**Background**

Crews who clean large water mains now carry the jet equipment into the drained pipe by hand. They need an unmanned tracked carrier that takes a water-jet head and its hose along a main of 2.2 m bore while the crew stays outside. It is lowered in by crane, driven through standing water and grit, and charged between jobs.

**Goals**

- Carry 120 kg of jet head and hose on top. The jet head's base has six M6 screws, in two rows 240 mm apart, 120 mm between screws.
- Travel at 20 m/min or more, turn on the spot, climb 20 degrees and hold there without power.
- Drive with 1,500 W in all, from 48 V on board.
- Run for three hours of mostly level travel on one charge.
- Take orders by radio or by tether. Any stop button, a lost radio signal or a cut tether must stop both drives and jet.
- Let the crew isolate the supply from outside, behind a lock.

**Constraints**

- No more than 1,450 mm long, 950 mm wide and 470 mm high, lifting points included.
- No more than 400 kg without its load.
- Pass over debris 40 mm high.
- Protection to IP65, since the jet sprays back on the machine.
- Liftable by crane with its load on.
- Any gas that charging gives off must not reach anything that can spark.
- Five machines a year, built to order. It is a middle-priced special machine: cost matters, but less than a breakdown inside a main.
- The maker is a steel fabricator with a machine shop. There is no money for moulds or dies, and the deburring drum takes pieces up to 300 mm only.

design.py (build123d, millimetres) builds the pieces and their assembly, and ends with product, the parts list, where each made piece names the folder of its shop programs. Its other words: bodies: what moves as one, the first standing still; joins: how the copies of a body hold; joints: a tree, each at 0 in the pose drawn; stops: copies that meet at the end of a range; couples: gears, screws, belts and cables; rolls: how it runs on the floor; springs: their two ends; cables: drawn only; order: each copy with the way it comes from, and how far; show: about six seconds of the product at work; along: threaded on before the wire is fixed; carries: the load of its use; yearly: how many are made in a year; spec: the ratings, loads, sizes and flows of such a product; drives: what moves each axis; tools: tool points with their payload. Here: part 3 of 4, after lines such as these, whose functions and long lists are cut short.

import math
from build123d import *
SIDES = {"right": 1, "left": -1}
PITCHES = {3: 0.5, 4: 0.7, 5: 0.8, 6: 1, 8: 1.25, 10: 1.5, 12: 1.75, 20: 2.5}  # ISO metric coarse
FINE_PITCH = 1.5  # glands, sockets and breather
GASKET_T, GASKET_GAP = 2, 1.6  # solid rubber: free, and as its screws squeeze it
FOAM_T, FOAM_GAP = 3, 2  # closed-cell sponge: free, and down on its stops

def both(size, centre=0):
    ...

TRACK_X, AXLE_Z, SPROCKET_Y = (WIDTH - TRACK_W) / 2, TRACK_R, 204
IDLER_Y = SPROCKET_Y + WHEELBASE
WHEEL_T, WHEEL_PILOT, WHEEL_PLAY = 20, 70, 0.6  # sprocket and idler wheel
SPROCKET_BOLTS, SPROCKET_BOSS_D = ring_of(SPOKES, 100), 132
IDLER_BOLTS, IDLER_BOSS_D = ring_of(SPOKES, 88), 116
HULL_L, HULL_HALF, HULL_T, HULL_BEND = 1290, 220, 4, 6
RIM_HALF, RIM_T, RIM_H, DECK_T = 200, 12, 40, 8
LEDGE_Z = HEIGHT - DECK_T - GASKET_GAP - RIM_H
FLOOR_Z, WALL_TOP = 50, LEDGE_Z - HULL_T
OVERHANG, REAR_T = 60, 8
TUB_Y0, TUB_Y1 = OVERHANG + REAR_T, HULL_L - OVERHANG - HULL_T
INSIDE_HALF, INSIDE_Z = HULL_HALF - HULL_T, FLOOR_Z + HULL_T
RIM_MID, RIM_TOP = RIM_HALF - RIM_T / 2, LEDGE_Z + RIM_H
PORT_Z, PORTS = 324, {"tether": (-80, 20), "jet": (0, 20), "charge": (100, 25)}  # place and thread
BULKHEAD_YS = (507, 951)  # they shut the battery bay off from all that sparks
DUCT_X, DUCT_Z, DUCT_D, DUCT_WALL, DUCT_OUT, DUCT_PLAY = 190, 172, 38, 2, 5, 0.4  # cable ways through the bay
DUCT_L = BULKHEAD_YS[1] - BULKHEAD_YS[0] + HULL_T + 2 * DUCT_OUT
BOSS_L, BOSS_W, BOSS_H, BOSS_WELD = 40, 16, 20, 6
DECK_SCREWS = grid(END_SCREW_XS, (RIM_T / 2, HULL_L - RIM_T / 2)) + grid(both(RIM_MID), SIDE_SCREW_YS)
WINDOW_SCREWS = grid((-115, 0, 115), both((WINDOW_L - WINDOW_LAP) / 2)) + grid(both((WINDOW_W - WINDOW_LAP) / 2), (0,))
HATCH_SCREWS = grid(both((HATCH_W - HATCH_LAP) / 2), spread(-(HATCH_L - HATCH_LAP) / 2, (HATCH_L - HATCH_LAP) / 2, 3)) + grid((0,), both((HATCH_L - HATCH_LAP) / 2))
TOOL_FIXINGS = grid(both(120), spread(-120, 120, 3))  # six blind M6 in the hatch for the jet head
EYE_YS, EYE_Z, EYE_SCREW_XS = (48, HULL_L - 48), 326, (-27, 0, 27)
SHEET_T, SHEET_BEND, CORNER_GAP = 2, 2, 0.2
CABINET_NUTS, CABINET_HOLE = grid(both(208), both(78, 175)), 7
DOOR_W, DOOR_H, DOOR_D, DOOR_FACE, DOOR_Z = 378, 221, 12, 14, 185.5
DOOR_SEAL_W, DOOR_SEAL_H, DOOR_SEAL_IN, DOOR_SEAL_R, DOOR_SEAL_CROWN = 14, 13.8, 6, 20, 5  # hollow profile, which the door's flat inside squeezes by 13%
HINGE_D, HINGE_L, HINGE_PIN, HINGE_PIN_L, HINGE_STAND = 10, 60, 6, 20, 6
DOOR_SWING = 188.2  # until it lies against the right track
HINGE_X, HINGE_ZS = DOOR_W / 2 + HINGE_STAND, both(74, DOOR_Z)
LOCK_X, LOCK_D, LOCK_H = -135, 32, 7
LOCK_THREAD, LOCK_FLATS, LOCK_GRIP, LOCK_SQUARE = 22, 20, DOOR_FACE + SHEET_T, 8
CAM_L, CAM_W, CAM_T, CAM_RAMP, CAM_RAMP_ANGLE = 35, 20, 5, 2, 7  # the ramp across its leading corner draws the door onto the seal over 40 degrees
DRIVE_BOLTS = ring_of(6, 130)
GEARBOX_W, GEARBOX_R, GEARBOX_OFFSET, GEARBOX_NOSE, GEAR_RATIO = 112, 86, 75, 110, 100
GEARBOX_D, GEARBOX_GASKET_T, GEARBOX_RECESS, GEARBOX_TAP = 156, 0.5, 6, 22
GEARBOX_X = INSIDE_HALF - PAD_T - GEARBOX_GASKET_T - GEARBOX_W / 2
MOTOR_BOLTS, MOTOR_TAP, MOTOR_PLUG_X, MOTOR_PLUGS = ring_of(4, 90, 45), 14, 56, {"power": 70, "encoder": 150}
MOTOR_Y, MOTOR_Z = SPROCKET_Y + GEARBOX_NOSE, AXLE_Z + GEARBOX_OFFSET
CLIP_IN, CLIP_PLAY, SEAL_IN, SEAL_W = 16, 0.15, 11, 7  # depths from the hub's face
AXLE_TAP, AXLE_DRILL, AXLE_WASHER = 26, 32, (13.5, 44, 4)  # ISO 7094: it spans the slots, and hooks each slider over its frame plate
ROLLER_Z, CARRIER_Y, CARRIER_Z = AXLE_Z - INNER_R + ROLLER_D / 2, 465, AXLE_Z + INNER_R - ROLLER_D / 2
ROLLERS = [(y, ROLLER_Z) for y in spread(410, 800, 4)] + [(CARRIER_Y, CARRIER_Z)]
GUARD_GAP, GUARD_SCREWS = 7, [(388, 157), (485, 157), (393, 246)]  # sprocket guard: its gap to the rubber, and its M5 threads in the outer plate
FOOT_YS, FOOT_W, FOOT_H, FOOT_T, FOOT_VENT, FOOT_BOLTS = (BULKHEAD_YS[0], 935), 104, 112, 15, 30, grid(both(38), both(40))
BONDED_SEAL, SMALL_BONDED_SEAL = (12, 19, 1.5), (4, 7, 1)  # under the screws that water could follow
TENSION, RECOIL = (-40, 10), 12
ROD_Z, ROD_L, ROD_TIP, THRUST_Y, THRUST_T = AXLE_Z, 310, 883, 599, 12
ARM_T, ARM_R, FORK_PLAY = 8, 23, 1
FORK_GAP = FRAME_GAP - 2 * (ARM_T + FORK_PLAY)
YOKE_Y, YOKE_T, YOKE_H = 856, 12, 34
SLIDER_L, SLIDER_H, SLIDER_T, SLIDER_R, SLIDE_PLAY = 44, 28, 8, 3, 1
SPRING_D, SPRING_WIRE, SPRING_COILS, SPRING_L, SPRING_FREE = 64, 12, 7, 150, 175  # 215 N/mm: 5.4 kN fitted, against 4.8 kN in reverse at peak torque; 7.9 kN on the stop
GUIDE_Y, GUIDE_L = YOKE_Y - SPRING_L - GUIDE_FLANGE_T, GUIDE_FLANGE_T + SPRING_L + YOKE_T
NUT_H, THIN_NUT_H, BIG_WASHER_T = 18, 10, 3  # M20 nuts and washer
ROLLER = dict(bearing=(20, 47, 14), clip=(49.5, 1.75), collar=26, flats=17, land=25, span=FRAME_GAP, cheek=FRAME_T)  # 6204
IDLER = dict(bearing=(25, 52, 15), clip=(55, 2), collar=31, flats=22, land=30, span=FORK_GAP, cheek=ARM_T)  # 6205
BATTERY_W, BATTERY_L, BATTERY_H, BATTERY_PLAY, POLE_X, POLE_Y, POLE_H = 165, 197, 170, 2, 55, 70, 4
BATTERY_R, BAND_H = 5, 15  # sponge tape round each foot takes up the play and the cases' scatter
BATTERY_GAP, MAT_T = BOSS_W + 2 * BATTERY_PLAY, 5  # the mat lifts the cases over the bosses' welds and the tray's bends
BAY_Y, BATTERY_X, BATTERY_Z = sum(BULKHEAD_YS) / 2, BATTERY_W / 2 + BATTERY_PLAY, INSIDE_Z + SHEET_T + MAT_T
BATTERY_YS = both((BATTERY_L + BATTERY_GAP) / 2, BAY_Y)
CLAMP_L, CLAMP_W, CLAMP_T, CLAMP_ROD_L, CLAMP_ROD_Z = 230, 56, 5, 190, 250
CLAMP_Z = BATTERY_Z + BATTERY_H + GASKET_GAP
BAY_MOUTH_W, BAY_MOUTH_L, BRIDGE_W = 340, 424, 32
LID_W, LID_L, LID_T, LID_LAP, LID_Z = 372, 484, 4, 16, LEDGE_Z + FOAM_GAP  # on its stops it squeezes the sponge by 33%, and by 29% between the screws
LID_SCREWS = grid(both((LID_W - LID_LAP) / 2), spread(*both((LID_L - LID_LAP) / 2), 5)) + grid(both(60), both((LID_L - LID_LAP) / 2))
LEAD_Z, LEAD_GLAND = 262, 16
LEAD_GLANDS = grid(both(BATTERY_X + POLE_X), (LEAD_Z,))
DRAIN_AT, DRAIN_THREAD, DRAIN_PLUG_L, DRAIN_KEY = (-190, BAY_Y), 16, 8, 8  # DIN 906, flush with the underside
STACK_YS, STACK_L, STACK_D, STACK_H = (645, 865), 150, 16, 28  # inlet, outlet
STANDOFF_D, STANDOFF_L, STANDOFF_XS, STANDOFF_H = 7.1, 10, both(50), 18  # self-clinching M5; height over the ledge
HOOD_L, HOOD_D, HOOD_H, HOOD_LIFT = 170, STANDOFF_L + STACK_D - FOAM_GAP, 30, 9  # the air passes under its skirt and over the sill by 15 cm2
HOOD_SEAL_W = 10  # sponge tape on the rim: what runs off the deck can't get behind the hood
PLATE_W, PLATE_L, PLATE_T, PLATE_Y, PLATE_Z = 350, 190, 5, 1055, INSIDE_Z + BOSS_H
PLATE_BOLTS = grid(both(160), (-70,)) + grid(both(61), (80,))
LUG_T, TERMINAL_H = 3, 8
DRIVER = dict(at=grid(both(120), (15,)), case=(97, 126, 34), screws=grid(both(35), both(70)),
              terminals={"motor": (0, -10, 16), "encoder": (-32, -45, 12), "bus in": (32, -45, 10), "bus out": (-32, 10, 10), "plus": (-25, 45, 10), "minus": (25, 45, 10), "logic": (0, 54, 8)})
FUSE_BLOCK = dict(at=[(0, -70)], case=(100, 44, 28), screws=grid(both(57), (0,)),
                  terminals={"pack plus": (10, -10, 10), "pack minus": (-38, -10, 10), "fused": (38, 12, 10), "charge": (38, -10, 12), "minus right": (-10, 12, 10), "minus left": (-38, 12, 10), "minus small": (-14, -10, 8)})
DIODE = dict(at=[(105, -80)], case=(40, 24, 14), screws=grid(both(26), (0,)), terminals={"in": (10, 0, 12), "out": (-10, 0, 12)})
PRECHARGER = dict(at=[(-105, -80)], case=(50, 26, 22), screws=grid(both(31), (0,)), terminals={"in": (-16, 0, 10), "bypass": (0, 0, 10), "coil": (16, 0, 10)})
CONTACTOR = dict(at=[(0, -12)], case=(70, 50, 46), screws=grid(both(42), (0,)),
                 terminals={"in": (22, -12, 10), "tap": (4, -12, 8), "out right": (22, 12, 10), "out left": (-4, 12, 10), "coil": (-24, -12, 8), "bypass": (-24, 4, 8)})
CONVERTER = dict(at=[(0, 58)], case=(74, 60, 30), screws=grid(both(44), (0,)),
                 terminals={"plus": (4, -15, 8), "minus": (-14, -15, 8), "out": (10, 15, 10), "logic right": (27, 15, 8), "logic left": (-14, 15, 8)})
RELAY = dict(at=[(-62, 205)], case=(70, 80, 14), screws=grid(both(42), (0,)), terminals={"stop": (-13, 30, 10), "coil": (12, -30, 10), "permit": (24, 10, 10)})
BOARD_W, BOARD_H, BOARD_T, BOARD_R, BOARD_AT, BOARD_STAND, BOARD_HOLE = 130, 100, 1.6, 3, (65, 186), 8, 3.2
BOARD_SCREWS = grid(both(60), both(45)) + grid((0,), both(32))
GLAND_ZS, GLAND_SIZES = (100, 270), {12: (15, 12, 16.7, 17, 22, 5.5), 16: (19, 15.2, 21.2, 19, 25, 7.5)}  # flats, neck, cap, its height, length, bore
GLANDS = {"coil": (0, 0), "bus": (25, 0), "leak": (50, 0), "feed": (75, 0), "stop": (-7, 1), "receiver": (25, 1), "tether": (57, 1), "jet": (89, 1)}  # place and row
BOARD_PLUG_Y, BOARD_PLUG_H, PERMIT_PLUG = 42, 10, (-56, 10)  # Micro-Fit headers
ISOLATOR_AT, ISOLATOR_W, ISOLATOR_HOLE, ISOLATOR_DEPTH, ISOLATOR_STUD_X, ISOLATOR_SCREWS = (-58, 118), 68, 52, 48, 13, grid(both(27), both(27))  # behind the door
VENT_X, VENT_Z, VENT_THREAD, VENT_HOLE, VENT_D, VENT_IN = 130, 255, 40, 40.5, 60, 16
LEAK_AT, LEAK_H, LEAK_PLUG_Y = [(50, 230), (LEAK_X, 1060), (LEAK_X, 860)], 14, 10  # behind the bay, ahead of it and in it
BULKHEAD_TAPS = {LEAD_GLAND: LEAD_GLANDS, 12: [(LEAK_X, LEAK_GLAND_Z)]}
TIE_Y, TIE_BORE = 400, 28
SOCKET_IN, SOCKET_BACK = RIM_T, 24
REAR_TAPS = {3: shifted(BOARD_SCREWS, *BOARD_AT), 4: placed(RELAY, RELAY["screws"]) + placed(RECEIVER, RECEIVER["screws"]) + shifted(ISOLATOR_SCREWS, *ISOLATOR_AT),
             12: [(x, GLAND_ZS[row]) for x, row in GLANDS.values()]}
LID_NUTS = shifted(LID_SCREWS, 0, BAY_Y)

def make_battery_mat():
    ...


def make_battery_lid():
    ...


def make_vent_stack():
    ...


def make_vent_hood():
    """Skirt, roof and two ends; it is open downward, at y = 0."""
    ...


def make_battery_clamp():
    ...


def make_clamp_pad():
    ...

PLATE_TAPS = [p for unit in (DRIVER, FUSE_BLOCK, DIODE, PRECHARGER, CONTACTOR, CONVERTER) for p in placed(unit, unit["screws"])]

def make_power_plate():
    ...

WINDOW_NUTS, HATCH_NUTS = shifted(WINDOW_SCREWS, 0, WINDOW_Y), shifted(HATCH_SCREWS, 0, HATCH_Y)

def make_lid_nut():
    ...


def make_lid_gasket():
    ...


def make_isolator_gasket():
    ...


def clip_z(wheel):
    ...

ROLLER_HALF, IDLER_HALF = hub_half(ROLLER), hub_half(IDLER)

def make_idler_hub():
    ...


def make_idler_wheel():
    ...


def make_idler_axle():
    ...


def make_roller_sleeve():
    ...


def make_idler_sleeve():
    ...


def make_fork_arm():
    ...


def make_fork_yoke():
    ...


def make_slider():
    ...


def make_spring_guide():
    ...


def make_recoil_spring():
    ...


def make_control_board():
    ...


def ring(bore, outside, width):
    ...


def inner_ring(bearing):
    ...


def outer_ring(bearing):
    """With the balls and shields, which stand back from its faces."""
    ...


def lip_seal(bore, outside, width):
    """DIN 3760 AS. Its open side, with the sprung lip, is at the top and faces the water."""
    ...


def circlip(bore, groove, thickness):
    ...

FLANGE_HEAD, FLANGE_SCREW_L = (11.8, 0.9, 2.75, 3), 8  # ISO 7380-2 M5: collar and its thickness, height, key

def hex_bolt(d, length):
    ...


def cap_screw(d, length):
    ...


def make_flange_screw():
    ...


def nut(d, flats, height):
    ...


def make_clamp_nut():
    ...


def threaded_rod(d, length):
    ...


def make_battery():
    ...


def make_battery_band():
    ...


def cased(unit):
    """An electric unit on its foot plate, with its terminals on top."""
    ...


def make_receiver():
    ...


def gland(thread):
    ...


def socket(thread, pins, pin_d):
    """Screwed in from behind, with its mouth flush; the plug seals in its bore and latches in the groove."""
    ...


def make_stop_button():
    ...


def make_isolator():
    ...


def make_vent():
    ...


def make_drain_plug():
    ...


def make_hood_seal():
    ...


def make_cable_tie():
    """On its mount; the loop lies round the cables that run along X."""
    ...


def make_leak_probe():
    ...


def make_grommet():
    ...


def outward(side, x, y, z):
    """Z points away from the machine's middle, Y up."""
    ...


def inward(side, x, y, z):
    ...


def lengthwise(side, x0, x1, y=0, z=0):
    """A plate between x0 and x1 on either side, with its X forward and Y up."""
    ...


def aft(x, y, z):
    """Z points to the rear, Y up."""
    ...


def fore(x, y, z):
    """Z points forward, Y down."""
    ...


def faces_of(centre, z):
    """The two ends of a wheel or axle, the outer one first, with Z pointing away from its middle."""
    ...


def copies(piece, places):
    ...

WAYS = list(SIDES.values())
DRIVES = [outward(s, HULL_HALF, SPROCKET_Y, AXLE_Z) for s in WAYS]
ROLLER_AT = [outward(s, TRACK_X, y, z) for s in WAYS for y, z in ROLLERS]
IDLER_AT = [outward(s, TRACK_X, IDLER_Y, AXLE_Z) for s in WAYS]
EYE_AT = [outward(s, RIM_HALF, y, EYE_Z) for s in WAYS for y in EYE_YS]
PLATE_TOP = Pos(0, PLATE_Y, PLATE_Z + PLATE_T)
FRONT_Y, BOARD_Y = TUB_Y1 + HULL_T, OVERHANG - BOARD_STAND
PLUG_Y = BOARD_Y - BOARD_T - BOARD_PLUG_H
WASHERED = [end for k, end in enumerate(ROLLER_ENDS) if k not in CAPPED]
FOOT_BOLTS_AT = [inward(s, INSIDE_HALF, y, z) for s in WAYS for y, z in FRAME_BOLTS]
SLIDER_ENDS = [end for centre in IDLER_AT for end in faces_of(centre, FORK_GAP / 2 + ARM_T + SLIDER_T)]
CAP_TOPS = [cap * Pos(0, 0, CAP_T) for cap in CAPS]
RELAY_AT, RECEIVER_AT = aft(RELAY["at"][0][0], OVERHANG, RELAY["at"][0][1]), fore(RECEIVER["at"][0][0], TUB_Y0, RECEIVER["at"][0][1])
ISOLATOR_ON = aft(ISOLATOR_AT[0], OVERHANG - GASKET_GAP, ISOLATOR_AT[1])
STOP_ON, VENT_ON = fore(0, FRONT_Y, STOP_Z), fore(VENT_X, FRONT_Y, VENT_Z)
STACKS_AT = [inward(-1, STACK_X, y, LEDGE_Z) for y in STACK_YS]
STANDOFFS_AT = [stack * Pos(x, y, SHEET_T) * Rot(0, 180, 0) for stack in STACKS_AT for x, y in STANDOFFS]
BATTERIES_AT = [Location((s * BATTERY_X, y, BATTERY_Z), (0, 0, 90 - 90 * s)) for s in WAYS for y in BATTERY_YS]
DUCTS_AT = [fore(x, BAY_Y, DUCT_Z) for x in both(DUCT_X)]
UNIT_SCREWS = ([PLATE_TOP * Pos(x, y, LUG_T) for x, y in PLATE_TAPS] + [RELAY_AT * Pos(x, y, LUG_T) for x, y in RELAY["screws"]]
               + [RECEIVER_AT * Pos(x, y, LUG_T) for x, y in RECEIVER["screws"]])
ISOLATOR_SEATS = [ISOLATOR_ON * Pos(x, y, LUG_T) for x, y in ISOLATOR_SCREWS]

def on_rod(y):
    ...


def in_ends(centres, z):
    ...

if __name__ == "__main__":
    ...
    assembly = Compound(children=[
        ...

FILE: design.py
        *copies(lip_seal(ROLLER["land"], ROLLER["bearing"][1], SEAL_W), in_ends(ROLLER_AT, ROLLER_HALF - SEAL_IN)),  # Roller seal
        *copies(make_roller_sleeve(), in_ends(ROLLER_AT, clip_z(ROLLER))),  # Roller sleeve
        *copies(ring(*AXLE_WASHER), WASHERED + SLIDER_ENDS),  # Washer
        *copies(hex_bolt(12, 25), [end * Pos(0, 0, AXLE_WASHER[2]) for end in WASHERED]),  # Axle bolt
        *copies(ring(*BONDED_SEAL), FOOT_BOLTS_AT + CAP_TOPS[:len(DRIVES)]),  # Bonded seal
        *copies(hex_bolt(12, 20), [place * Pos(0, 0, BONDED_SEAL[2]) for place in FOOT_BOLTS_AT]),  # Frame bolt
        *copies(make_idler_wheel(), [idler * Pos(0, 0, -WHEEL_T / 2) for idler in IDLER_AT]),  # Idler wheel
        *copies(make_idler_hub(), IDLER_AT),  # Idler hub
        *copies(cap_screw(8, 30), [idler * Pos(x, y, WHEEL_T / 2) for idler in IDLER_AT for x, y in IDLER_BOLTS]),  # Idler screw
        *copies(make_idler_axle(), [idler * Rot(0, 0, 90) for idler in IDLER_AT]),  # Idler axle
        *copies(inner_ring(IDLER["bearing"]), in_ends(IDLER_AT, clip_z(IDLER) - IDLER["bearing"][2])),  # Idler bearing inner
        *copies(outer_ring(IDLER["bearing"]), in_ends(IDLER_AT, clip_z(IDLER) - IDLER["bearing"][2])),  # Idler bearing outer
        *copies(circlip(IDLER["bearing"][1], *IDLER["clip"]), in_ends(IDLER_AT, clip_z(IDLER))),  # Idler circlip
        *copies(lip_seal(IDLER["land"], IDLER["bearing"][1], SEAL_W), in_ends(IDLER_AT, IDLER_HALF - SEAL_IN)),  # Idler seal
        *copies(make_idler_sleeve(), in_ends(IDLER_AT, clip_z(IDLER))),  # Idler sleeve
        *copies(make_fork_arm(), [lengthwise(s, TRACK_X + w * FORK_GAP / 2, TRACK_X + w * (FORK_GAP / 2 + ARM_T), IDLER_Y, AXLE_Z) for s in WAYS for w in WAYS]),  # Fork arm
        *copies(make_fork_yoke(), on_rod(YOKE_Y)),  # Fork yoke
        *copies(make_slider(), [end * Pos(0, 0, -SLIDER_T) for end in SLIDER_ENDS]),  # Slider
        *copies(hex_bolt(12, 35), [end * Pos(0, 0, AXLE_WASHER[2]) for end in SLIDER_ENDS]),  # Idler bolt
        *copies(make_spring_guide(), on_rod(GUIDE_Y)),  # Spring guide
        *copies(make_recoil_spring(), on_rod(YOKE_Y - SPRING_L)),  # Recoil spring
        *copies(threaded_rod(20, ROD_L), on_rod(ROD_TIP)),  # Tension rod
        *copies(ring(21, 37, BIG_WASHER_T), on_rod(YOKE_Y + YOKE_T)),  # Rod washer
        *copies(nut(20, 30, THIN_NUT_H), on_rod(YOKE_Y + YOKE_T + BIG_WASHER_T)),  # Rod nut
        *copies(nut(20, 30, NUT_H), on_rod(GUIDE_Y - NUT_H)),  # Guide nut
        *copies(nut(20, 30, NUT_H), on_rod(THRUST_Y + THRUST_T)),  # Tension nut
        *copies(nut(20, 30, THIN_NUT_H), on_rod(THRUST_Y - THIN_NUT_H)),  # Lock nut
        Pos(0, BAY_Y, BATTERY_Z - MAT_T) * make_battery_mat(),  # Battery mat-1
        *copies(make_battery(), BATTERIES_AT),  # Battery
        *copies(make_battery_band(), BATTERIES_AT),  # Battery band
        Pos(0, BAY_Y, CLAMP_Z - GASKET_T) * make_clamp_pad(),  # Clamp pad-1
        Pos(0, BAY_Y, CLAMP_Z) * make_battery_clamp(),  # Battery clamp-1
        *copies(threaded_rod(8, CLAMP_ROD_L), [Pos(x, BAY_Y, CLAMP_ROD_Z) for x in both(BATTERY_X)]),  # Clamp rod
        *copies(make_clamp_nut(), [Pos(x, BAY_Y, CLAMP_Z + CLAMP_T) for x in both(BATTERY_X)]),  # Clamp nut
        *copies(make_lid_nut(), [Pos(x, y, WALL_TOP) for x, y in LID_NUTS]),  # Lid nut
        Pos(0, BAY_Y, LEDGE_Z) * make_lid_gasket(),  # Lid gasket-1
        Pos(0, BAY_Y, LID_Z) * make_battery_lid(),  # Battery lid-1
        *copies(cap_screw(5, 10), [Pos(x, y, LID_Z + LID_T) for x, y in LID_NUTS]),  # Lid screw
        *copies(gland(LEAD_GLAND), [fore(x, BULKHEAD_YS[1] + HULL_T / 2, z) for x, z in LEAD_GLANDS]),  # Lead gland
        Pos(0, PLATE_Y, PLATE_Z) * make_power_plate(),  # Power plate-1
        *copies(cap_screw(8, 20), [PLATE_TOP * Pos(x, y) for x, y in PLATE_BOLTS]),  # Plate screw
        *copies(cased(DRIVER), [PLATE_TOP * Pos(x, y) for x, y in DRIVER["at"]]),  # Motor driver
        PLATE_TOP * Pos(*FUSE_BLOCK["at"][0]) * cased(FUSE_BLOCK),  # Fuse block-1
        PLATE_TOP * Pos(*DIODE["at"][0]) * cased(DIODE),  # Charge diode-1
        PLATE_TOP * Pos(*PRECHARGER["at"][0]) * cased(PRECHARGER),  # Precharger-1
        PLATE_TOP * Pos(*CONTACTOR["at"][0]) * cased(CONTACTOR),  # Contactor-1
        PLATE_TOP * Pos(*CONVERTER["at"][0]) * cased(CONVERTER),  # Converter-1
        RELAY_AT * cased(RELAY),  # Safety relay-1
        RECEIVER_AT * make_receiver(),  # Receiver-1
        ISOLATOR_ON * Pos(0, 0, -GASKET_GAP) * make_isolator_gasket(),  # Isolator gasket-1
        ISOLATOR_ON * make_isolator(),  # Isolator-1
        *copies(ring(*SMALL_BONDED_SEAL), ISOLATOR_SEATS),  # Isolator screw seal
        *copies(cap_screw(4, 10), [seat * Pos(0, 0, SMALL_BONDED_SEAL[2]) for seat in ISOLATOR_SEATS]),  # Isolator screw
        *copies(cap_screw(4, 8), UNIT_SCREWS),  # Unit screw
        aft(BOARD_AT[0], BOARD_Y, BOARD_AT[1]) * make_control_board(),  # Control board-1

        *copies(ring(BOARD_HOLE, 6, BOARD_STAND), [aft(x, OVERHANG, z) for x, z in REAR_TAPS[3]]),  # Board spacer
        *copies(cap_screw(3, 16), [aft(x, BOARD_Y - BOARD_T, z) for x, z in REAR_TAPS[3]]),  # Board screw
        *copies(gland(12), [fore(x, TUB_Y0, z) for x, z in REAR_TAPS[12]] + [fore(x, BULKHEAD_YS[1] + HULL_T / 2, z) for x, z in BULKHEAD_TAPS[12]]),  # Gland
        *copies(socket(PORTS["jet"][1], 10, 1), [fore(PORTS[port][0], RIM_T, PORT_Z) for port in ("tether", "jet")]),  # Signal socket
        fore(PORTS["charge"][0], RIM_T, PORT_Z) * socket(PORTS["charge"][1], 2, 3),  # Charge socket-1
        STOP_ON * ring(22, 30, GASKET_T),  # Stop button seal-1
        STOP_ON * Pos(0, 0, GASKET_GAP) * make_stop_button(),  # Stop button-1
        faces_of(STOP_ON, HULL_T)[1] * nut(22, 27, 6),  # Stop button nut-1
        VENT_ON * ring(VENT_THREAD, 50, GASKET_T),  # Vent seal-1
        VENT_ON * Pos(0, 0, GASKET_GAP) * make_vent(),  # Vent-1
        faces_of(VENT_ON, HULL_T)[1] * nut(VENT_THREAD, 50, 7),  # Vent nut-1
        *copies(make_vent_stack(), STACKS_AT),  # Vent stack
        *copies(ring(5, STANDOFF_D, STANDOFF_L), STANDOFFS_AT),  # Hood standoff
        *copies(make_hood_seal(), [outward(-1, RIM_HALF, y, RIM_TOP - HOOD_SEAL_W / 2) for y in STACK_YS]),  # Hood seal
        *copies(make_vent_hood(), [stack * Pos(0, HOOD_LIFT, -STANDOFF_L) for stack in STACKS_AT]),  # Vent hood
        *copies(make_flange_screw(), [post * Pos(0, 0, STANDOFF_L + SHEET_T) for post in STANDOFFS_AT]),  # Hood screw
        Pos(*DRAIN_AT, FLOOR_Z) * make_drain_plug(),  # Drain plug-1
        *copies(make_cable_tie(), [inward(s, INSIDE_HALF, TIE_Y, DUCT_Z) for s in WAYS]),  # Cable tie
        *copies(make_leak_probe(), [Pos(x, y, INSIDE_Z) for x, y in LEAK_AT]),  # Leak probe
        *copies(make_grommet(), in_ends(DUCTS_AT, DUCT_L / 2)),  # Grommet
    ])

# The product


def made(name, material, finish, **more):
    return {name: {"folder": name.lower().replace(" ", "_"), "material": material, "finish": finish, **more}}


def bought(name, what, finish=None, **more):
    return {name: {"bought": what, **({"finish": finish} if finish else {}), **more}}


def thread(male, d, start, end, pitch=None):
    return {"male": male, "d": d, "pitch": pitch or PITCHES[d], "from": list(start), "to": list(end)}


def names(piece, first, last=None):
    """Copies first to last of a piece."""
    return [f"{piece}-{k}" for k in range(first, (last or first) + 1)]


def share(piece, k, each=1):
    """The copies that belong to side or wheel k, counted from 0."""
    return names(piece, k * each + 1, (k + 1) * each)


def put(what, way=None, travel=60, **more):
    step = {"put": [what] if isinstance(what, str) else what, **more}
    return step | ({"from": list(way), "travel": travel} if way else {})


UP, DOWN, AHEAD, BEHIND = (0, 0, 1), (0, 0, -1), (0, 1, 0), (0, -1, 0)
STEEL, STAINLESS, ALUMINIUM, C45 = "mild steel S235", "stainless steel 304", "aluminium 5052-H32", "steel C45"
YELLOW, BLACK, DARK = "#f0d400 paint", "#141414 paint", "blackened steel"
GEARBOX = "right-angle hypoid gearbox 100:1, 350 N m, hollow shaft 30, for an 80 mm servo flange"
MOTOR = "brushless servomotor 48 V 750 W, 2.4 N m, 3000 rpm, with 24 V 4 N m spring brake, Hall sensors and 1000-line encoder"
HINGE, LOCK = "of a weld-on lift-off hinge 10 x 60, pin 6", "quarter-turn key lock, cut-out 22.5 x 20.3, IP65"

FLANGE_SCREW = dict(what=f"flange button screw ISO 7380-2 M5 x {FLANGE_SCREW_L} A2", finish="stainless steel", material=STAINLESS, grams=2.5, threads=[thread(True, 5, (0, 0, 0), (0, 0, -FLANGE_SCREW_L))])

pieces = {}
for name in ("Rear plate", "Front plate", "Top plate", "Bulkhead", "Front bulkhead", "Cable duct", "Side rim", "Port rim", "Front rim", "Eye block", "Drive pad", "Scraper pad", "Battery tray", "Cabinet frame", "Door dog",
             "Vent stack", "Vent downtake", "Vent hood"):
    pieces |= made(name, STEEL, YELLOW)
for name in ("Inner frame plate", "Outer frame plate", "Frame roof", "Frame web", "Thrust plate", "Nut keeper", "Frame spacer", "Frame foot", "Fork arm", "Fork yoke", "Sprocket guard"):
    pieces |= made(name, STEEL, BLACK)
for name in ("Bearing housing", "Sprocket hub", "Sprocket", "Roller", "Idler wheel", "Idler hub"):
    pieces |= made(name, C45, BLACK)
for name in ("Deck gasket", "Isolator gasket", "Clamp pad", "Battery mat"):
    pieces |= made(name, "rubber EPDM", "black rubber")
for name in ("Hatch gasket", "Cabinet gasket", "Lid gasket"):
    pieces |= made(name, "foam", "black foam")
for name in ("Panel nut", "Window nut", "Lid nut", "Lock cam", "Roller axle", "Idler axle", "Slider", "Spring guide"):
    pieces |= made(name, STAINLESS, "stainless steel")
for name in ("Roller sleeve", "Idler sleeve"):
    pieces |= made(name, "stainless steel 420", "stainless steel")
for piece in (
    made("Hull tub", STEEL, YELLOW, threads=[thread(False, DRAIN_THREAD, (*DRAIN_AT, 0), (*DRAIN_AT, HULL_T), FINE_PITCH)]),
    made("Floor boss", STEEL, YELLOW, threads=[thread(False, 8, (0, 0, BOSS_H), (0, 0, 0))]),
    made("Deck", ALUMINIUM, YELLOW), made("Hatch", ALUMINIUM, "#26282a paint"), made("Power plate", ALUMINIUM, "aluminium"), made("Battery lid", ALUMINIUM, "aluminium"),
    made("Window", "PC", "clear"), made("Window gasket", "foam", "#e6dc8c plastic"), made("Scraper", "structural steel S355", "zinc steel"),
    made("Gearbox gasket", "rubber NBR", "black rubber"),  # NBR-bound fibre sheet, which bears the six screws' load
    made("Lifting eye", "structural steel S355", YELLOW), made("Cabinet", "steel DC01", YELLOW), made("Door", "steel DC01", YELLOW),
    made("Battery clamp", STEEL, "zinc steel"), made("Drive shaft", "alloy steel 42CrMo4", DARK), made("Bearing spacer", STEEL, DARK), made("End cap", C45, "#3a3e3a paint"),
    made("Recoil spring", "spring steel", BLACK), made("Control board", "FR4", "green"),
    bought("Track", "rubber track 180 x 72 x 35, steel cords and forged links", "#1a1c1a rubber", material="rubber", grams=21500),
    bought("Gearbox case", GEARBOX, "aluminium", material="aluminium A380", grams=4900,
           threads=[thread(False, 10, (x, y, face), (x, y, face - math.copysign(GEARBOX_TAP, face))) for face in both(GEARBOX_W / 2) for x, y in DRIVE_BOLTS]
           + [thread(False, 6, (GEARBOX_NOSE, GEARBOX_OFFSET + y, z), (GEARBOX_NOSE - MOTOR_TAP, GEARBOX_OFFSET + y, z)) for y, z in MOTOR_BOLTS]),
    bought("Gearbox output", GEARBOX, "steel", material="steel", grams=3000), bought("Gearbox input", GEARBOX, "steel", material="steel", grams=700),
    bought("Motor case", MOTOR, "#55585c paint", material="aluminium", grams=2700), bought("Motor rotor", MOTOR, "steel", material="steel", grams=1000),
    bought("Drive bearing inner", "ball bearing 6208-2RS, 40 x 80 x 18", "steel", material="bearing steel 100Cr6", grams=120),
    bought("Drive bearing outer", "ball bearing 6208-2RS, 40 x 80 x 18", "steel", material="bearing steel 100Cr6", grams=250),
    bought("Roller bearing inner", "BEARING 6204"), bought("Roller bearing outer", "BEARING 6204"),
    bought("Idler bearing inner", "BEARING 6205"), bought("Idler bearing outer", "BEARING 6205"),
    bought("Drive circlip", "circlip DIN 472 80 x 2.5", DARK, material="spring steel", flexible=True, grams=22),
    bought("Roller circlip", "circlip DIN 472 47 x 1.75", DARK, material="spring steel", flexible=True, grams=7),
    bought("Idler circlip", "circlip DIN 472 52 x 2", DARK, material="spring steel", flexible=True, grams=9),
    bought("Drive seal", "shaft seal DIN 3760 AS 55 x 72 x 8 NBR, stainless spring", "black rubber", material="rubber NBR", grams=22),
    bought("Roller seal", "shaft seal DIN 3760 AS 25 x 47 x 7 NBR, stainless spring", "black rubber", material="rubber NBR", grams=15),
    bought("Idler seal", "shaft seal DIN 3760 AS 30 x 52 x 7 NBR, stainless spring", "black rubber", material="rubber NBR", grams=17),
    bought("Door gasket", f"self-adhesive hollow EPDM D-profile {DOOR_SEAL_W} x {DOOR_SEAL_H}, 0.08 N/mm at 2 mm, joined to a frame", "black rubber", material="rubber EPDM", grams=70),
    bought("Housing O-ring", "ORING 90x3"), bought("Cap O-ring", "ORING 50x3"),
    bought("Bonded seal", "self-centring bonded seal washer M12, 19 x 1.5, steel ring with NBR lip", "zinc steel", material="steel", grams=2),
    bought("Isolator screw seal", "self-centring bonded seal washer M4, 7 x 1, steel ring with NBR lip", "zinc steel", material="steel", grams=0.2),
    bought("Gearbox key", "parallel key DIN 6885 A 8 x 7 x 70", "steel", material=C45, grams=30), bought("Hub key", "parallel key DIN 6885 A 12 x 8 x 40", "steel", material=C45, grams=28),
    bought("Deck screw", "ISO10642 M6x20", YELLOW), bought("Hatch screw", "ISO10642 M6x20", DARK), bought("Window screw", **FLANGE_SCREW),
    bought("Eye screw", "ISO4762 M8x25", DARK), bought("Cabinet screw", "ISO4762 M6x12", DARK), bought("Cam screw", **FLANGE_SCREW), bought("Scraper screw", "ISO4017 M6x12", "stainless steel"), bought("Guard screw", "ISO4762 M5x12", "stainless steel"),
    bought("Motor screw", "ISO4762 M6x20"), bought("Housing screw", "ISO4762 M10x45", DARK), bought("Sprocket screw", "ISO4762 M10x30", DARK), bought("Idler screw", "ISO4762 M8x30", DARK),
    bought("Cap bolt", "ISO4017 M12x35", DARK), bought("Axle bolt", "ISO4017 M12x25", DARK), bought("Frame bolt", "ISO4017 M12x20", DARK), bought("Idler bolt", "ISO4017 M12x35", DARK),
    bought("Washer", "washer ISO 7094 M12, 13.5 x 44 x 4", DARK, material="steel", grams=43), bought("Panel washer", "ISO7089 M10", DARK), bought("Lid screw", "ISO4762 M5x10"),
    bought("Tension rod", f"ROD M20x{ROD_L}", DARK), bought("Rod washer", "ISO7089 M20", DARK), bought("Rod nut", "ISO4035 M20", DARK), bought("Guide nut", "ISO4032 M20", DARK),
    bought("Tension nut", "ISO4032 M20", DARK), bought("Lock nut", "ISO4035 M20", DARK),
    bought("Clamp rod", f"ROD M8x{CLAMP_ROD_L}"), bought("Clamp nut", "ISO7040 M8"), bought("Plate screw", "ISO4762 M8x20"), bought("Unit screw", "ISO4762 M4x8"), bought("Isolator screw", "ISO4762 M4x10"), bought("Board screw", "ISO4762 M3x16"),
    bought("Board spacer", "nylon spacer 3.2 x 6 x 8", "white plastic", material="PA6", grams=0.2),
    bought("Hinge pin half", f"pin half {HINGE}", YELLOW, material=STEEL, grams=24), bought("Hinge socket half", f"socket half {HINGE}", YELLOW, material=STEEL, grams=14),
    bought("Lock housing", LOCK, "chrome", material="zinc", grams=40, threads=[thread(True, LOCK_THREAD, (0, 0, 0), (0, 0, LOCK_GRIP - 0.1), FINE_PITCH)]),
    bought("Lock plug", LOCK, "chrome", material="zinc", grams=25, threads=[thread(False, 5, (0, 0, LOCK_GRIP + CAM_T - 0.2), (0, 0, LOCK_GRIP - 8))]),
    bought("Lock ring", "thin nut M22 x 1.5", "zinc steel", material="steel", grams=10, threads=[thread(False, LOCK_THREAD, (0, 0, 0), (0, 0, 5), FINE_PITCH)]),
    bought("Battery", "sealed lead-acid battery 12 V 40 Ah, 197 x 165 x 170, with carrying handle", "#45484c plastic", material="ABS", grams=12200),
    bought("Battery band", f"self-adhesive EPDM sponge tape {BATTERY_PLAY} x {BAND_H}", "black foam", material="foam", grams=3),
    bought("Motor driver", "servo driver 48 V, 20 A continuous, 60 A peak, with a separate 24 V supply for logic and brake, two-channel STO, brake output with an outside release input, RS-485", "#30343a paint", material="aluminium", grams=550),
    bought("Fuse block", "fuse block 58 V with 60 A main fuse, 15 A charging fuse and negative bar", "black plastic", material="PBT-GF30 V0", grams=220),
    bought("Charge diode", "anti-backflow diode module 100 V 20 A, two poles in and out", "black plastic", material="aluminium", grams=45),
    bought("Precharger", "precharge module 48 V, 47 ohm 25 W, control 24 V: feeds a contactor's coil at 95% of the pack's voltage", "black plastic", material="aluminium", grams=70),
    bought("Contactor", "DC contactor 48 V 100 A with mirror contact, coil 24 V 8 W with suppressor", "black plastic", material="PBT-GF30 V0", grams=380),
    bought("Converter", "DC-DC converter 48 V to 24 V 60 W with 10 A input fuse", "aluminium", material="aluminium", grams=280),
    bought("Safety relay", "two-channel safety relay 24 V 6 A, four NO contacts, monitored reset with feedback loop", "#e0c020 plastic", material="PA6 V0", grams=140),
    bought("Receiver", "safety radio-control receiver 24 V 2.5 W, two monitored stop relays (ISO 13849 category 3, PL d) that open within 0.5 s of a lost signal, serial output, stub antenna", "dark grey plastic", material="ABS", grams=240),
    bought("Isolator", "battery isolator switch 48 V 100 A, flange mounted, IP67", "red plastic", material="PA6-GF30", grams=190),
    bought("Stop button", "latching emergency stop button 22 mm, two NC contacts 24 V, IP65", "red plastic", material="PA6", grams=60, threads=[thread(True, 22, (0, 0, 0), (0, 0, -16), FINE_PITCH)]),
    bought("Stop button seal", "rubber sealing washer 22 x 30 x 2", "black rubber", material="rubber EPDM", grams=1),
    bought("Stop button nut", "plastic nut M22 x 1.5", "black plastic", material="PA6", grams=3, threads=[thread(False, 22, (0, 0, 0), (0, 0, 6), FINE_PITCH)]),
    bought("Signal socket", "flush push-pull self-latching panel socket M20 x 1.5, 10 pins 3 A, IP67 mated or open", "brass", material="brass", grams=40, threads=[thread(True, PORTS["jet"][1], (0, 0, 0), (0, 0, -SOCKET_IN), FINE_PITCH)]),
    bought("Charge socket", "flush push-pull self-latching panel socket M25 x 1.5, 2 pins 58 V 20 A, IP67 mated or open", "#3a2c14 plastic", material="PA6-GF30", grams=35, threads=[thread(True, PORTS["charge"][1], (0, 0, 0), (0, 0, -SOCKET_IN), FINE_PITCH)]),
    bought("Vent", "membrane vent plug M40 x 1.5, 60 x 37, IP66", "#b8bcbc plastic", material="PC", grams=45, threads=[thread(True, VENT_THREAD, (0, 0, 0), (0, 0, -VENT_IN), FINE_PITCH)]),
    bought("Hood standoff", f"STANDOFF M5x{STANDOFF_L}"), bought("Hood screw", **FLANGE_SCREW),
    bought("Hood seal", f"self-adhesive EPDM sponge tape {FOAM_T} x {HOOD_SEAL_W}", "black foam", material="foam", grams=1),
    bought("Drain plug", "taper screw plug DIN 906 M16 x 1.5 A4, set in PTFE tape", "stainless steel", material="stainless steel 316", grams=10, threads=[thread(True, DRAIN_THREAD, (0, 0, DRAIN_PLUG_L), (0, 0, 0), FINE_PITCH)]),
    bought("Vent nut", "plastic nut M40 x 1.5", "#b8bcbc plastic", material="PA6", grams=7, threads=[thread(False, VENT_THREAD, (0, 0, 0), (0, 0, 7), FINE_PITCH)]),
    bought("Vent seal", "rubber sealing washer 40 x 50 x 2", "black rubber", material="rubber NBR", grams=2),
    bought("Cable tie", "cable tie 4.8 on a self-adhesive stand-off mount 25 x 25", "black plastic", material="PA6", grams=4),
    bought("Leak probe", "water leak sensor 5 V, potted, self-adhesive", "white plastic", material="ABS", grams=15),
    bought("Gland", "GLAND M12"), bought("Lead gland", "GLAND M16"), bought("Grommet", "rubber end bush for a 38 x 2 conduit, bore 30", "black rubber", material="rubber EPDM", grams=6),
):
    pieces |= piece

# Hull, frames, forks and hinges are MIG welded, the hull and its bulkheads with closed seams, dressed flush under the eyes. The corner gaps of cabinet, door and hoods are welded shut too; no bead is drawn
bulkheads, ducts, stacks = ["Bulkhead-1", "Front bulkhead-1"], names("Cable duct", 1, 2), names("Vent stack", 1, 2)
joins = [["Hull tub-1", copy, "weld"] for copy in ["Rear plate-1", "Front plate-1", "Top plate-1", "Scraper pad-1", "Battery tray-1", "Vent downtake-1", *bulkheads, *names("Drive pad", 1, 2), *names("Floor boss", 1, 6)]]
joins += [["Top plate-1", copy, "weld"] for copy in ["Rear plate-1", "Front plate-1", "Port rim-1", "Front rim-1", *names("Side rim", 1, 2), *bulkheads]]
joins += [[duct, bulkhead, "weld"] for duct in ducts for bulkhead in bulkheads]
joins += [[stack, copy, "weld"] for stack in stacks for copy in ("Top plate-1", "Side rim-2")]
joins += [[post, stack, "press"] for k, stack in enumerate(stacks) for post in share("Hood standoff", k, 2)]
joins += [[side, end, "weld"] for side in names("Side rim", 1, 2) for end in ("Port rim-1", "Front rim-1")]
joins += [[bar, rim, "weld"] for k, side in enumerate(names("Side rim", 1, 2)) for bar, end in zip(share("Eye block", k, 2), ("Port rim-1", "Front rim-1")) for rim in (side, end)]
joins += [["Cabinet-1", copy, "weld"] for copy in ["Cabinet frame-1", *names("Hinge pin half", 1, 2)]] + [["Door-1", copy, "weld"] for copy in ["Door dog-1", *names("Hinge socket half", 1, 2)]]
joins += [["Door gasket-1", "Cabinet-1", "glue"], ["Cabinet gasket-1", "Cabinet frame-1", "glue"], ["Clamp pad-1", "Battery clamp-1", "glue"]]
joins += [[copy, "Hull tub-1", "glue"] for copy in names("Cable tie", 1, 2) + names("Leak probe", 1, len(LEAK_AT))]
joins += [[band, battery, "glue"] for band, battery in zip(names("Battery band", 1, 4), names("Battery", 1, 4))]
joins += [[bush, duct, "press"] for k, duct in enumerate(ducts) for bush in share("Grommet", k, 2)]


def bonded(host, fittings):
    return [[copy, host, "glue"] for copy in fittings]


# Blind nuts are set in retaining compound, sockets in thread sealant, and screws that turn or shake in medium threadlocker
hatch_nuts, window_nuts = names("Panel nut", 1, len(HATCH_NUTS)), names("Window nut", 1, len(WINDOW_NUTS))
cabinet_nuts = names("Panel nut", len(HATCH_NUTS) + 1, len(HATCH_NUTS) + len(CABINET_NUTS))
tool_nuts = names("Panel nut", len(hatch_nuts + cabinet_nuts) + 1, len(hatch_nuts + cabinet_nuts) + len(TOOL_FIXINGS))
joins += bonded("Hatch-1", tool_nuts) + bonded("Deck-1", hatch_nuts + window_nuts) + bonded("Rear plate-1", cabinet_nuts) + bonded("Port rim-1", [*names("Signal socket", 1, 2), "Charge socket-1"])
joins += bonded("Top plate-1", names("Lid nut", 1, len(LID_NUTS))) + bonded("Side rim-2", names("Hood seal", 1, 2))
joins += [[f"Hood screw-{n}", f"Hood standoff-{n}", "glue"] for n in range(1, len(STANDOFFS_AT) + 1)]
joins += bonded("Lock plug-1", ["Cam screw-1"]) + bonded("Scraper pad-1", names("Scraper screw", 1, 2)) + bonded("Floor boss-5", ["Clamp rod-1"]) + bonded("Floor boss-6", ["Clamp rod-2"])
for k in range(len(EYE_AT)):
    joins += bonded(f"Eye block-{k + 1}", share("Eye screw", k, len(EYE_SCREW_XS)))
for k in range(len(WAYS) * len(FOOT_YS)):
    joins += bonded(f"Frame foot-{k + 1}", share("Frame bolt", k, len(FOOT_BOLTS)))

bodies = {"hull": [], "door": ["Door-1", "Door dog-1", *names("Hinge socket half", 1, 2), "Lock housing-1", "Lock ring-1"], "lock": ["Lock plug-1", "Lock cam-1", "Cam screw-1"]}
joints = [
    {"name": "door", "type": "hinge", "on": "hull", "moves": "door", "at": [HINGE_X, -HINGE_STAND, DOOR_Z], "axis": UP, "range": [0, DOOR_SWING], "after": {"lock": 90}, "lifts_off": True},
    {"name": "lock", "type": "hinge", "on": "door", "moves": "lock", "at": [LOCK_X, -DOOR_FACE, DOOR_Z], "axis": AHEAD, "range": [0, 90], "holds_by": ["Lock plug-1", "Lock housing-1"]},
]
stops = [{"joint": "door", "at": 0, "between": ["Door-1", "Door gasket-1"]}, {"joint": "door", "at": DOOR_SWING, "between": ["Door-1", "Track-1"]}]
couples, springs, drives = [], [], []
FORWARD = (-1, 0, 0)  # a wheel that turns about this drives the machine ahead

order = [
    # Each drive pad is seal-welded all round, to wall and floor, while the tub is still open
    put("Hull tub-1"), put(names("Floor boss", 1, 6), UP, 260), put("Battery tray-1", UP, 260), put("Drive pad-1", (-1, 0, 0)), put(["Drive pad-2", "Scraper pad-1"], (1, 0, 0)),
    {"group": "bay", "steps": [put("Bulkhead-1"), put(ducts, AHEAD, 20), put("Front bulkhead-1", AHEAD, 20)]},
    put("@bay", UP, 260), put("Vent downtake-1", UP, 120), put("Rear plate-1", BEHIND), put("Front plate-1", AHEAD, 100), put("Top plate-1", UP),
    # Each eye block is seal-welded all round to its rim on the bench, and its end seam is ground flush
    *[{"group": f"{side} rim", "steps": [put(f"Side rim-{k + 1}"), put(share("Eye block", k, 2), (-s, 0, 0))]} for k, (side, s) in enumerate(SIDES.items())],
    *[put(f"@{side} rim", UP) for side in SIDES], put(["Port rim-1", "Front rim-1"], UP),
    *[step for k, stack in enumerate(stacks) for step in ({"group": f"stack {k + 1}", "steps": [put(stack), put(share("Hood standoff", k, 2), (1, 0, 0), 30)]}, put(f"@stack {k + 1}", (-1, 0, 0)))],
    put(names("Hood seal", 1, 2), (-1, 0, 0)), put(names("Vent hood", 1, 2), (-1, 0, 0)), put(names("Hood screw", 1, len(STANDOFFS_AT)), (-1, 0, 0)), put("Drain plug-1", DOWN, 30),
    *[put(f"Lid nut-{n}", path=[[0, 0, -10], [-math.copysign(20, x), math.copysign(20, y) * (abs(y) > BAY_MOUTH_L / 2), 0], [0, 0, 80]]) for n, (x, y) in enumerate(LID_SCREWS, 1)],
    *[put(cabinet_nuts[2 * k:2 * k + 2], path=[[0, 12, 0], [-s * 60, 0, 0], [0, 30, 0], [0, 0, 300]]) for k, s in enumerate(WAYS)],
    put(names("Gland", 1, len(GLANDS)), AHEAD), put(f"Gland-{len(GLANDS) + 1}", path=[[0, 50, 0], [60, 0, 0], [0, 0, 280]]), put([*names("Signal socket", 1, 2), "Charge socket-1"], AHEAD),
    put("Receiver-1", AHEAD), put(names("Unit screw", len(PLATE_TAPS) + 3, len(PLATE_TAPS) + 4), AHEAD),
    put("Isolator gasket-1", BEHIND), put("Isolator-1", BEHIND, 80), put(names("Isolator screw seal", 1, 4), BEHIND), put(names("Isolator screw", 1, 4), BEHIND),
    put("Vent seal-1", AHEAD, 80), put("Vent-1", AHEAD, 80), put("Vent nut-1", BEHIND),
    put("Stop button seal-1", AHEAD, 80), put("Stop button-1", AHEAD, 120), put("Stop button nut-1", BEHIND),
    put("Leak probe-1", UP, 320), put(names("Leak probe", 2, 3), path=[[0, 0, 40], [60, 0, 0], [0, 0, 280]]), put(["Grommet-1", "Grommet-3"], AHEAD, 20), put(["Grommet-2", "Grommet-4"], BEHIND, 20),
    put("Scraper-1", (1, 0, 0)), put(names("Scraper screw", 1, 2), (1, 0, 0), 20),
]


def wheel_unit(kind, shell, k, out):
    """Joins, turning copies, standing copies and steps of roller or idler k. Each bearing is pressed in from its own end, by its outer ring; the seals are packed with grease."""
    inner, outer, clips, seals, sleeves = (share(f"{kind} {part}", k, 2) for part in ("bearing inner", "bearing outer", "circlip", "seal", "sleeve"))
    pin, back = f"{kind} axle-{k + 1}", tuple(-v for v in out)
    fits = bonded(pin, sleeves) + [[copy, shell, "press"] for copy in outer + seals] + [[copy, shell, "snap"] for copy in clips]
    steps = [put(shell), put([inner[1], outer[1]], back), put(clips[1], back, 20), put(pin, out, 110), put([inner[0], outer[0]], out),
             put(clips[0], out, 30), put(seals[0], out, 30), put(seals[1], back, 30), put(sleeves[0], out, 30), put(sleeves[1], back, 30)]
    return fits, [shell, *outer, *clips, *seals], [pin, *inner, *sleeves], steps


for k, (side, s) in enumerate(SIDES.items()):
    n, out, back = k + 1, (s, 0, 0), (-s, 0, 0)
    track, sprocket, thrust, rod = f"Track-{n}", f"Sprocket-{n}", f"Thrust plate-{n}", f"Tension rod-{n}"
    plates = [f"Inner frame plate-{n}", f"Outer frame plate-{n}"]
    on_rod_axis = [s * TRACK_X, THRUST_Y, ROD_Z]

    # Rollers
    per_side = 2 * len(ROLLERS) - 1
    roller_steps = []
    for i, (y, z) in enumerate(ROLLERS):
        wheel = k * len(ROLLERS) + i
        body = f"{side} roller {i + 1}" if z == ROLLER_Z else f"{side} carrier roller"
        fits, bodies[body], _, steps = wheel_unit("Roller", f"Roller-{wheel + 1}", wheel, out)
        joins += fits
        joints.append({"name": body, "type": "hinge", "on": "hull", "moves": body, "at": [s * TRACK_X, y, z], "axis": FORWARD})
        couples.append({"follows": body, "drive": f"{side} sprocket", "between": [f"Roller-{wheel + 1}", sprocket], "belt": track})
        ends = share("Axle bolt", k, per_side)[2 * i:2 * i + 2]
        joins += bonded(f"Roller axle-{wheel + 1}", ends + [f"Cap bolt-{n + 2}"] * (z != ROLLER_Z))
        order.append({"group": body, "steps": steps})
        roller_steps.append(put(f"@{body}", DOWN if z == ROLLER_Z else UP, 100))
    for piece in ("Washer", "Axle bolt"):
        ends = share(piece, k, per_side)
        roller_steps += [put(ends[:-1:2], out, 40), put([*ends[1::2], ends[-1]], back, 30)]
    roller_steps += [put(f"End cap-{n + 2}", out), put(f"Cap bolt-{n + 2}", out)]

    # Idler, fork and tensioner
    fits, turning, standing, steps = wheel_unit("Idler", f"Idler hub-{n}", k, out)
    joins += fits + [[arm, f"Fork yoke-{n}", "weld"] for arm in share("Fork arm", k, 2)]
    joins += bonded(f"Idler hub-{n}", share("Idler screw", k, len(IDLER_BOLTS))) + bonded(f"Idler axle-{n}", share("Idler bolt", k, 2)) + bonded(rod, [f"Guide nut-{n}", f"Rod nut-{n}"])
    slider_washers = names("Washer", len(WASHERED) + 2 * k + 1, len(WASHERED) + 2 * k + 2)
    bodies[f"{side} idler"] = [*turning, f"Idler wheel-{n}", *share("Idler screw", k, len(IDLER_BOLTS))]
    bodies[f"{side} fork"] = [f"Fork yoke-{n}", *share("Fork arm", k, 2), *standing, *share("Slider", k, 2), *slider_washers, *share("Idler bolt", k, 2)]
    bodies[f"{side} rod"] = [rod, f"Spring guide-{n}", f"Recoil spring-{n}", f"Guide nut-{n}", f"Rod washer-{n}", f"Rod nut-{n}"]
    bodies[f"{side} tension nut"], bodies[f"{side} lock nut"] = [f"Tension nut-{n}"], [f"Lock nut-{n}"]
    backed_off = (TENSION[1] + 1) / PITCHES[20] * 360
    joints += [
        {"name": f"{side} tension nut", "type": "hinge", "on": "hull", "moves": f"{side} tension nut", "at": on_rod_axis, "axis": BEHIND,
         "range": [end / PITCHES[20] * 360 for end in TENSION], "after": {f"{side} lock nut": backed_off}, "holds_by": [f"Tension nut-{n}", thrust]},
        {"name": f"{side} tension", "type": "slide", "on": "hull", "moves": f"{side} rod", "at": on_rod_axis, "axis": AHEAD, "range": list(TENSION)},
        {"name": f"{side} lock nut", "type": "screw", "on": f"{side} rod", "moves": f"{side} lock nut", "at": on_rod_axis, "axis": BEHIND, "pitch": PITCHES[20], "range": [0, (THRUST_Y - ROD_TIP + ROD_L + 2) / PITCHES[20] * 360], "comes_out": True},
        {"name": f"{side} recoil", "type": "slide", "on": f"{side} rod", "moves": f"{side} fork", "at": on_rod_axis, "axis": AHEAD, "range": [-RECOIL, 0]},
        {"name": f"{side} idler", "type": "hinge", "on": f"{side} fork", "moves": f"{side} idler", "at": [s * TRACK_X, IDLER_Y, AXLE_Z], "axis": FORWARD},
    ]
    couples += [{"follows": f"{side} tension", "drive": f"{side} tension nut", "ratio": PITCHES[20] / 360, "between": [rod, f"Tension nut-{n}"]},
                {"follows": f"{side} idler", "drive": f"{side} sprocket", "between": [f"Idler wheel-{n}", sprocket], "belt": track}]
    stops += [{"joint": f"{side} tension", "at": end, "between": [f"Slider-{2 * k + 1}", plates[1]]} for end in TENSION]
    stops += [{"joint": f"{side} recoil", "at": 0, "between": [f"Fork yoke-{n}", f"Rod washer-{n}"]}, {"joint": f"{side} recoil", "at": -RECOIL, "between": [f"Fork yoke-{n}", f"Spring guide-{n}"]}]
    springs.append({"copy": f"Recoil spring-{n}", "from": [f"{side} rod", [s * TRACK_X, YOKE_Y - SPRING_L, ROD_Z]], "to": [f"{side} fork", [s * TRACK_X, YOKE_Y, ROD_Z]]})
    order += [
        {"group": f"{side} idler", "steps": [*steps, put(f"Idler wheel-{n}", out), put(share("Idler screw", k, len(IDLER_BOLTS)), out)]},
        {"group": f"{side} fork", "steps": [put(f"Fork yoke-{n}"), put(f"Fork arm-{2 * k + 1}", out), put(f"Fork arm-{2 * k + 2}", back)]},
        {"group": f"{side} tensioner", "steps": [put(rod), put(f"Rod nut-{n}", AHEAD, 30), *[put(copy, BEHIND, ROD_L) for copy in (  # the guide nut winds the spring in
            f"Rod washer-{n}", f"@{side} fork", f"Recoil spring-{n}", f"Spring guide-{n}", f"Guide nut-{n}")]]},
    ]

    # Track frame
    joins += [[plate, copy, "weld"] for plate in plates for copy in (f"Frame roof-{n}", f"Frame web-{n}", f"Nut keeper-{n}", thrust)] + [[f"Frame roof-{n}", thrust, "weld"]]
    joins += [[spacer, copy, "weld"] for spacer, foot in zip(share("Frame spacer", k, 2), share("Frame foot", k, 2)) for copy in (foot, plates[0])]
    order += [
        {"group": f"{side} frame", "steps": [put(plates[0]), put([thrust, f"Nut keeper-{n}", f"Frame web-{n}"], out), put(plates[1], out), put(f"Frame roof-{n}", UP), put(share("Frame spacer", k, 2), back), put(share("Frame foot", k, 2), back)]},
        {"group": f"{side} running gear", "steps": [
            put(f"@{side} frame"), put(f"Tension nut-{n}", DOWN, 150), put(f"@{side} tensioner", AHEAD, 530), put(f"Lock nut-{n}", path=[[0, -40, 0], [0, 0, -150]]), put(f"@{side} idler", AHEAD, 200),
            *[put(copy, way, 40) for pair in (share("Slider", k, 2), slider_washers, share("Idler bolt", k, 2)) for copy, way in zip(pair, (out, back))], *roller_steps]},
        put(f"@{side} running gear", out), *[put(share(piece, 2 * k + foot, len(FOOT_BOLTS)), path=[[-s * 80, 0, 0], [0, 14 if foot else -14, 0], [0, 0, 260]]) for piece in ("Bonded seal", "Frame bolt") for foot in range(2)],
    ]

    # Final drive
    inner, outer = share("Drive bearing inner", k, 2), share("Drive bearing outer", k, 2)
    shaft, housing, cap_seal = f"Drive shaft-{n}", f"Bearing housing-{n}", f"Bonded seal-{len(FOOT_BOLTS_AT) + n}"
    bodies[f"{side} sprocket"] = [sprocket, f"Sprocket hub-{n}", shaft, *inner, f"Gearbox key-{n}", f"Hub key-{n}", f"Gearbox output-{n}", f"Cap O-ring-{n}", f"End cap-{n}", cap_seal, f"Cap bolt-{n}",
                                  *share("Sprocket screw", k, len(SPROCKET_BOLTS))]
    bodies[f"{side} rotor"] = [f"Motor rotor-{n}", f"Gearbox input-{n}"]
    joins += [[copy, shaft, "press"] for copy in inner] + [[f"Drive seal-{n}", housing, "press"], [f"Drive circlip-{n}", housing, "snap"]]
    joins += bonded(shaft, [f"Cap bolt-{n}"]) + bonded(f"Sprocket hub-{n}", share("Sprocket screw", k, len(SPROCKET_BOLTS)))  # the cap bolt takes 35 N m
    joins += bonded(f"Gearbox case-{n}", share("Housing screw", k, len(DRIVE_BOLTS)) + share("Motor screw", k, len(MOTOR_BOLTS)))
    joins += bonded(plates[1], share("Guard screw", k, len(GUARD_SCREWS)))
    joints += [{"name": f"{side} sprocket", "type": "hinge", "on": "hull", "moves": f"{side} sprocket", "at": [s * TRACK_X, SPROCKET_Y, AXLE_Z], "axis": FORWARD},
               {"name": f"{side} rotor", "type": "hinge", "on": "hull", "moves": f"{side} rotor", "at": [s * GEARBOX_X, MOTOR_Y, MOTOR_Z], "axis": AHEAD}]
    couples.append({"follows": f"{side} rotor", "drive": f"{side} sprocket", "ratio": GEAR_RATIO, "between": [f"Gearbox input-{n}", f"Gearbox output-{n}"], "unit": True})
    drives.append({"joint": f"{side} sprocket", "by": [f"Motor case-{n}", f"Motor rotor-{n}"], "rated": 165, "peak": 330, "speed": 180, "brake": True})  # 2.4 N m x 100 x 70%; the driver limits the peak
    order += [
        {"group": f"{side} gearmotor", "steps": [put([f"Gearbox {part}-{n}" for part in ("case", "output", "input")]), put([f"Motor case-{n}", f"Motor rotor-{n}"], AHEAD), put(share("Motor screw", k, 4), AHEAD, 190), put(f"Gearbox gasket-{n}", out)]},
        {"group": f"{side} shaft", "steps": [put(shaft), put([inner[0], outer[0]], back, 140), put(f"Bearing spacer-{n}", out, 120), put([inner[1], outer[1]], out, 80), put([f"Gearbox key-{n}", f"Hub key-{n}"], (0, s, 0))]},
        {"group": f"{side} cartridge", "steps": [put(housing), put(f"@{side} shaft", back, 150), put(f"Drive circlip-{n}", back, 120), put(f"Housing O-ring-{n}", back, 120), put(f"Drive seal-{n}", out)]},
        put(f"@{side} gearmotor", path=[[-s * 30, 0, 0], [0, -6, 0], [0, 0, 300]]), put(f"@{side} cartridge", out, 140), put(share("Housing screw", k, len(DRIVE_BOLTS)), out),
        put(f"Sprocket hub-{n}", out), put(sprocket, out, 80), put(share("Sprocket screw", k, len(SPROCKET_BOLTS)), out),
        put(f"Cap O-ring-{n}", out), put(f"End cap-{n}", out), put(cap_seal, out), put(f"Cap bolt-{n}", out),
        put(track, in_place="wound"),  # endless: it is levered on from the side with the idler drawn back
        put(f"Sprocket guard-{n}", out), put(share("Guard screw", k, len(GUARD_SCREWS)), out),
    ]

order += [
    {"group": "power unit", "steps": [put("Power plate-1"), put([*names("Motor driver", 1, 2), "Fuse block-1", "Charge diode-1", "Precharger-1", "Contactor-1", "Converter-1"], UP), put(names("Unit screw", 1, len(PLATE_TAPS)), UP)]},
    put("@power unit", path=[[0, 0, 30], [0, 25, 0], [0, 0, 270]]), put(names("Plate screw", 1, 4), UP, 300), put(names("Lead gland", 1, 2), AHEAD),
    put("Safety relay-1", BEHIND), put(names("Unit screw", len(PLATE_TAPS) + 1, len(PLATE_TAPS) + 2), BEHIND),
    put(names("Board spacer", 1, len(BOARD_SCREWS)), BEHIND), put("Control board-1", BEHIND), put(names("Board screw", 1, len(BOARD_SCREWS)), BEHIND),
    *[put(f"Cable tie-{k + 1}", path=[[-s * 150, 0, 0], [0, 0, 260]]) for k, s in enumerate(WAYS)],
    put("Battery mat-1", UP, 300), put(names("Clamp rod", 1, 2), UP, 300),
    *[step for n in range(1, 5) for step in ({"group": f"battery {n}", "steps": [put(f"Battery-{n}"), put(f"Battery band-{n}", in_place="wound")]}, put(f"@battery {n}", UP, 300))],
    {"group": "clamp", "steps": [put("Battery clamp-1"), put("Clamp pad-1", DOWN)]}, put("@clamp", UP, 130), put(names("Clamp nut", 1, 2), UP, 130),
    put("Lid gasket-1", UP), put("Battery lid-1", UP), put(names("Lid screw", 1, len(LID_SCREWS)), UP),
    {"group": "cabinet", "steps": [put("Cabinet-1"), put("Cabinet frame-1", AHEAD), put(names("Hinge pin half", 1, 2), BEHIND), put("Door gasket-1", BEHIND), put("Cabinet gasket-1", AHEAD)]},
    {"group": "door", "steps": [put("Door-1"), put("Door dog-1", AHEAD), put(names("Hinge socket half", 1, 2), (1, 0, 0)), put(["Lock housing-1", "Lock plug-1"], BEHIND), put("Lock ring-1", AHEAD)]},
    {"group": "locked cabinet", "steps": [put("@cabinet"), put("@door", path=[[0, 0, HINGE_PIN_L + 1], [0, -60, 0]], turn={"at": [HINGE_X, -HINGE_STAND, DOOR_Z], "axis": UP, "angle": 90}),
                                          put("Lock cam-1", AHEAD, 80), put("Cam screw-1", AHEAD, 80)]},
    put(names("Panel washer", len(HATCH_NUTS) + 1, len(HATCH_NUTS) + len(CABINET_NUTS)), BEHIND), put("@locked cabinet", BEHIND, 80), put(names("Cabinet screw", 1, 4), BEHIND, 80),
    {"group": "deck", "steps": [put("Deck-1"), put(hatch_nuts + window_nuts, DOWN, 30)]},
    put("Deck gasket-1", UP), put("@deck", UP), put(names("Deck screw", 1, len(DECK_SCREWS)), UP),
    *[step for k, s in enumerate(WAYS) for step in (put(share("Lifting eye", k, 2), UP, 110), put(share("Eye screw", k, 6), (s, 0, 0), 35))],
    {"group": "hatch", "steps": [put("Hatch-1"), put(tool_nuts, DOWN, 30)]},
    put(["Window gasket-1", "Hatch gasket-1"], UP), put(names("Panel washer", 1, len(HATCH_NUTS)), UP), put("Window-1", UP), put("@hatch", UP),
    put(names("Window screw", 1, len(WINDOW_SCREWS)) + names("Hatch screw", 1, len(HATCH_SCREWS)), UP),
]


def cable(d, finish, *corners):
    """Straight runs from corner to corner, with bends of a little over three diameters."""
    points, radius = [Vector(p) for p in corners], 3.2 * d
    ways = [(b - a).normalized() for a, b in zip(points, points[1:])]
    through = [(points[0], ways[0])]
    for corner, before, after in zip(points[1:], ways, ways[1:]):
        cut = radius * math.tan(math.radians(before.get_angle(after)) / 2)
        through += [(corner - before * cut, before), (corner + after * cut, after)]
    through.append((points[-1], ways[-1]))
    return {"d": d, "finish": finish, "through": [["hull", [round(v, 1) for v in p], [round(v, 3) for v in way]] for p, way in through]}


def terminal(unit, name, place=None, k=0):
    x, y, _ = unit["terminals"][name]
    return tuple(((place or PLATE_TOP * Pos(*unit["at"][k])) * Pos(x, y, unit["case"][2] + TERMINAL_H)).position)


def down_to(end, z):
    return (*end[:2], z), end


def hop(d, finish, start, end, z, *between):
    return cable(d, finish, start, (*start[:2], z), *[(x, y, z) for x, y in between], *down_to(end, z))


def pole(s, row, end):
    return s * (BATTERY_X + POLE_X), BATTERY_YS[row] + end * POLE_Y, BATTERY_Z + BATTERY_H + POLE_H


def lane(name, y0, y1):
    """Its way through a duct: the side, and how far outward and up from the duct's axis."""
    s, dx, dz = LANES[name]
    return [(s * (DUCT_X + dx), y, DUCT_Z + dz) for y in (y0, y1)]


def into_cabinet(name, y, end=None):
    """From y in the hull through a gland, and round to its plug on the board or to another end."""
    x, row = GLANDS[name]
    end = end or (x, PLUG_Y, BOARD_AT[1] + (2 * row - 1) * BOARD_PLUG_Y)
    return [(x, y, GLAND_ZS[row]), (x, CABLE_TURN_Y, GLAND_ZS[row]), (end[0], CABLE_TURN_Y, end[2]), end]


def from_motor(s, plug, x, z):
    y = MOTOR_Y + MOTOR_PLUGS[plug]
    return [(s * (GEARBOX_X - MOTOR_PLUG_X), y, MOTOR_Z), (s * x, y, MOTOR_Z), (s * x, y, z)]


def from_port(name, y):
    return [(PORTS[name][0], RIM_T + SOCKET_BACK, PORT_Z), (PORTS[name][0], y, PORT_Z)]


def to_isolator(way, y):
    """From y in the aisle to one of its studs."""
    stud = tuple((ISOLATOR_ON * Pos(way * ISOLATOR_STUD_X, 0, -ISOLATOR_DEPTH)).position)
    return (stud[0], y, stud[2]), stud


def from_pack(s, finish, end):
    start = pole(s, 0, 1)
    return hop(POWER, finish, start, end, LEAD_Z, (start[0], 1015))


def probe(k, way):
    return LEAK_AT[k][0], LEAK_AT[k][1] + way * LEAK_PLUG_Y, INSIDE_Z + LEAK_H


POWER, BRANCH, MOTOR_LEAD, SIGNAL, CABLE_TURN_Y = 7, 5, 10, 5, 15  # 10 mm2; 6 mm2; 3 x 2.5 + 2 x 0.5 mm2; screened
RED, BLUE, ORANGE, GREY = "red rubber", "blue rubber", "orange rubber", "grey rubber"
LANES = {"right motor": (1, -7, 5.5), "left motor": (1, -7, -5.5), "fused": (1, 3.5, 8.5), "isolated": (1, 3.5, 0), "charge": (1, 3.5, -8.5), "feed": (1, 10.5, 0),
         "right encoder": (-1, -7, 5), "left encoder": (-1, -7, -5), "coil": (-1, 3, 5), "bus": (-1, 3, -5), "leak": (-1, 10, 0), "stop": (-1, 8, 7.5)}
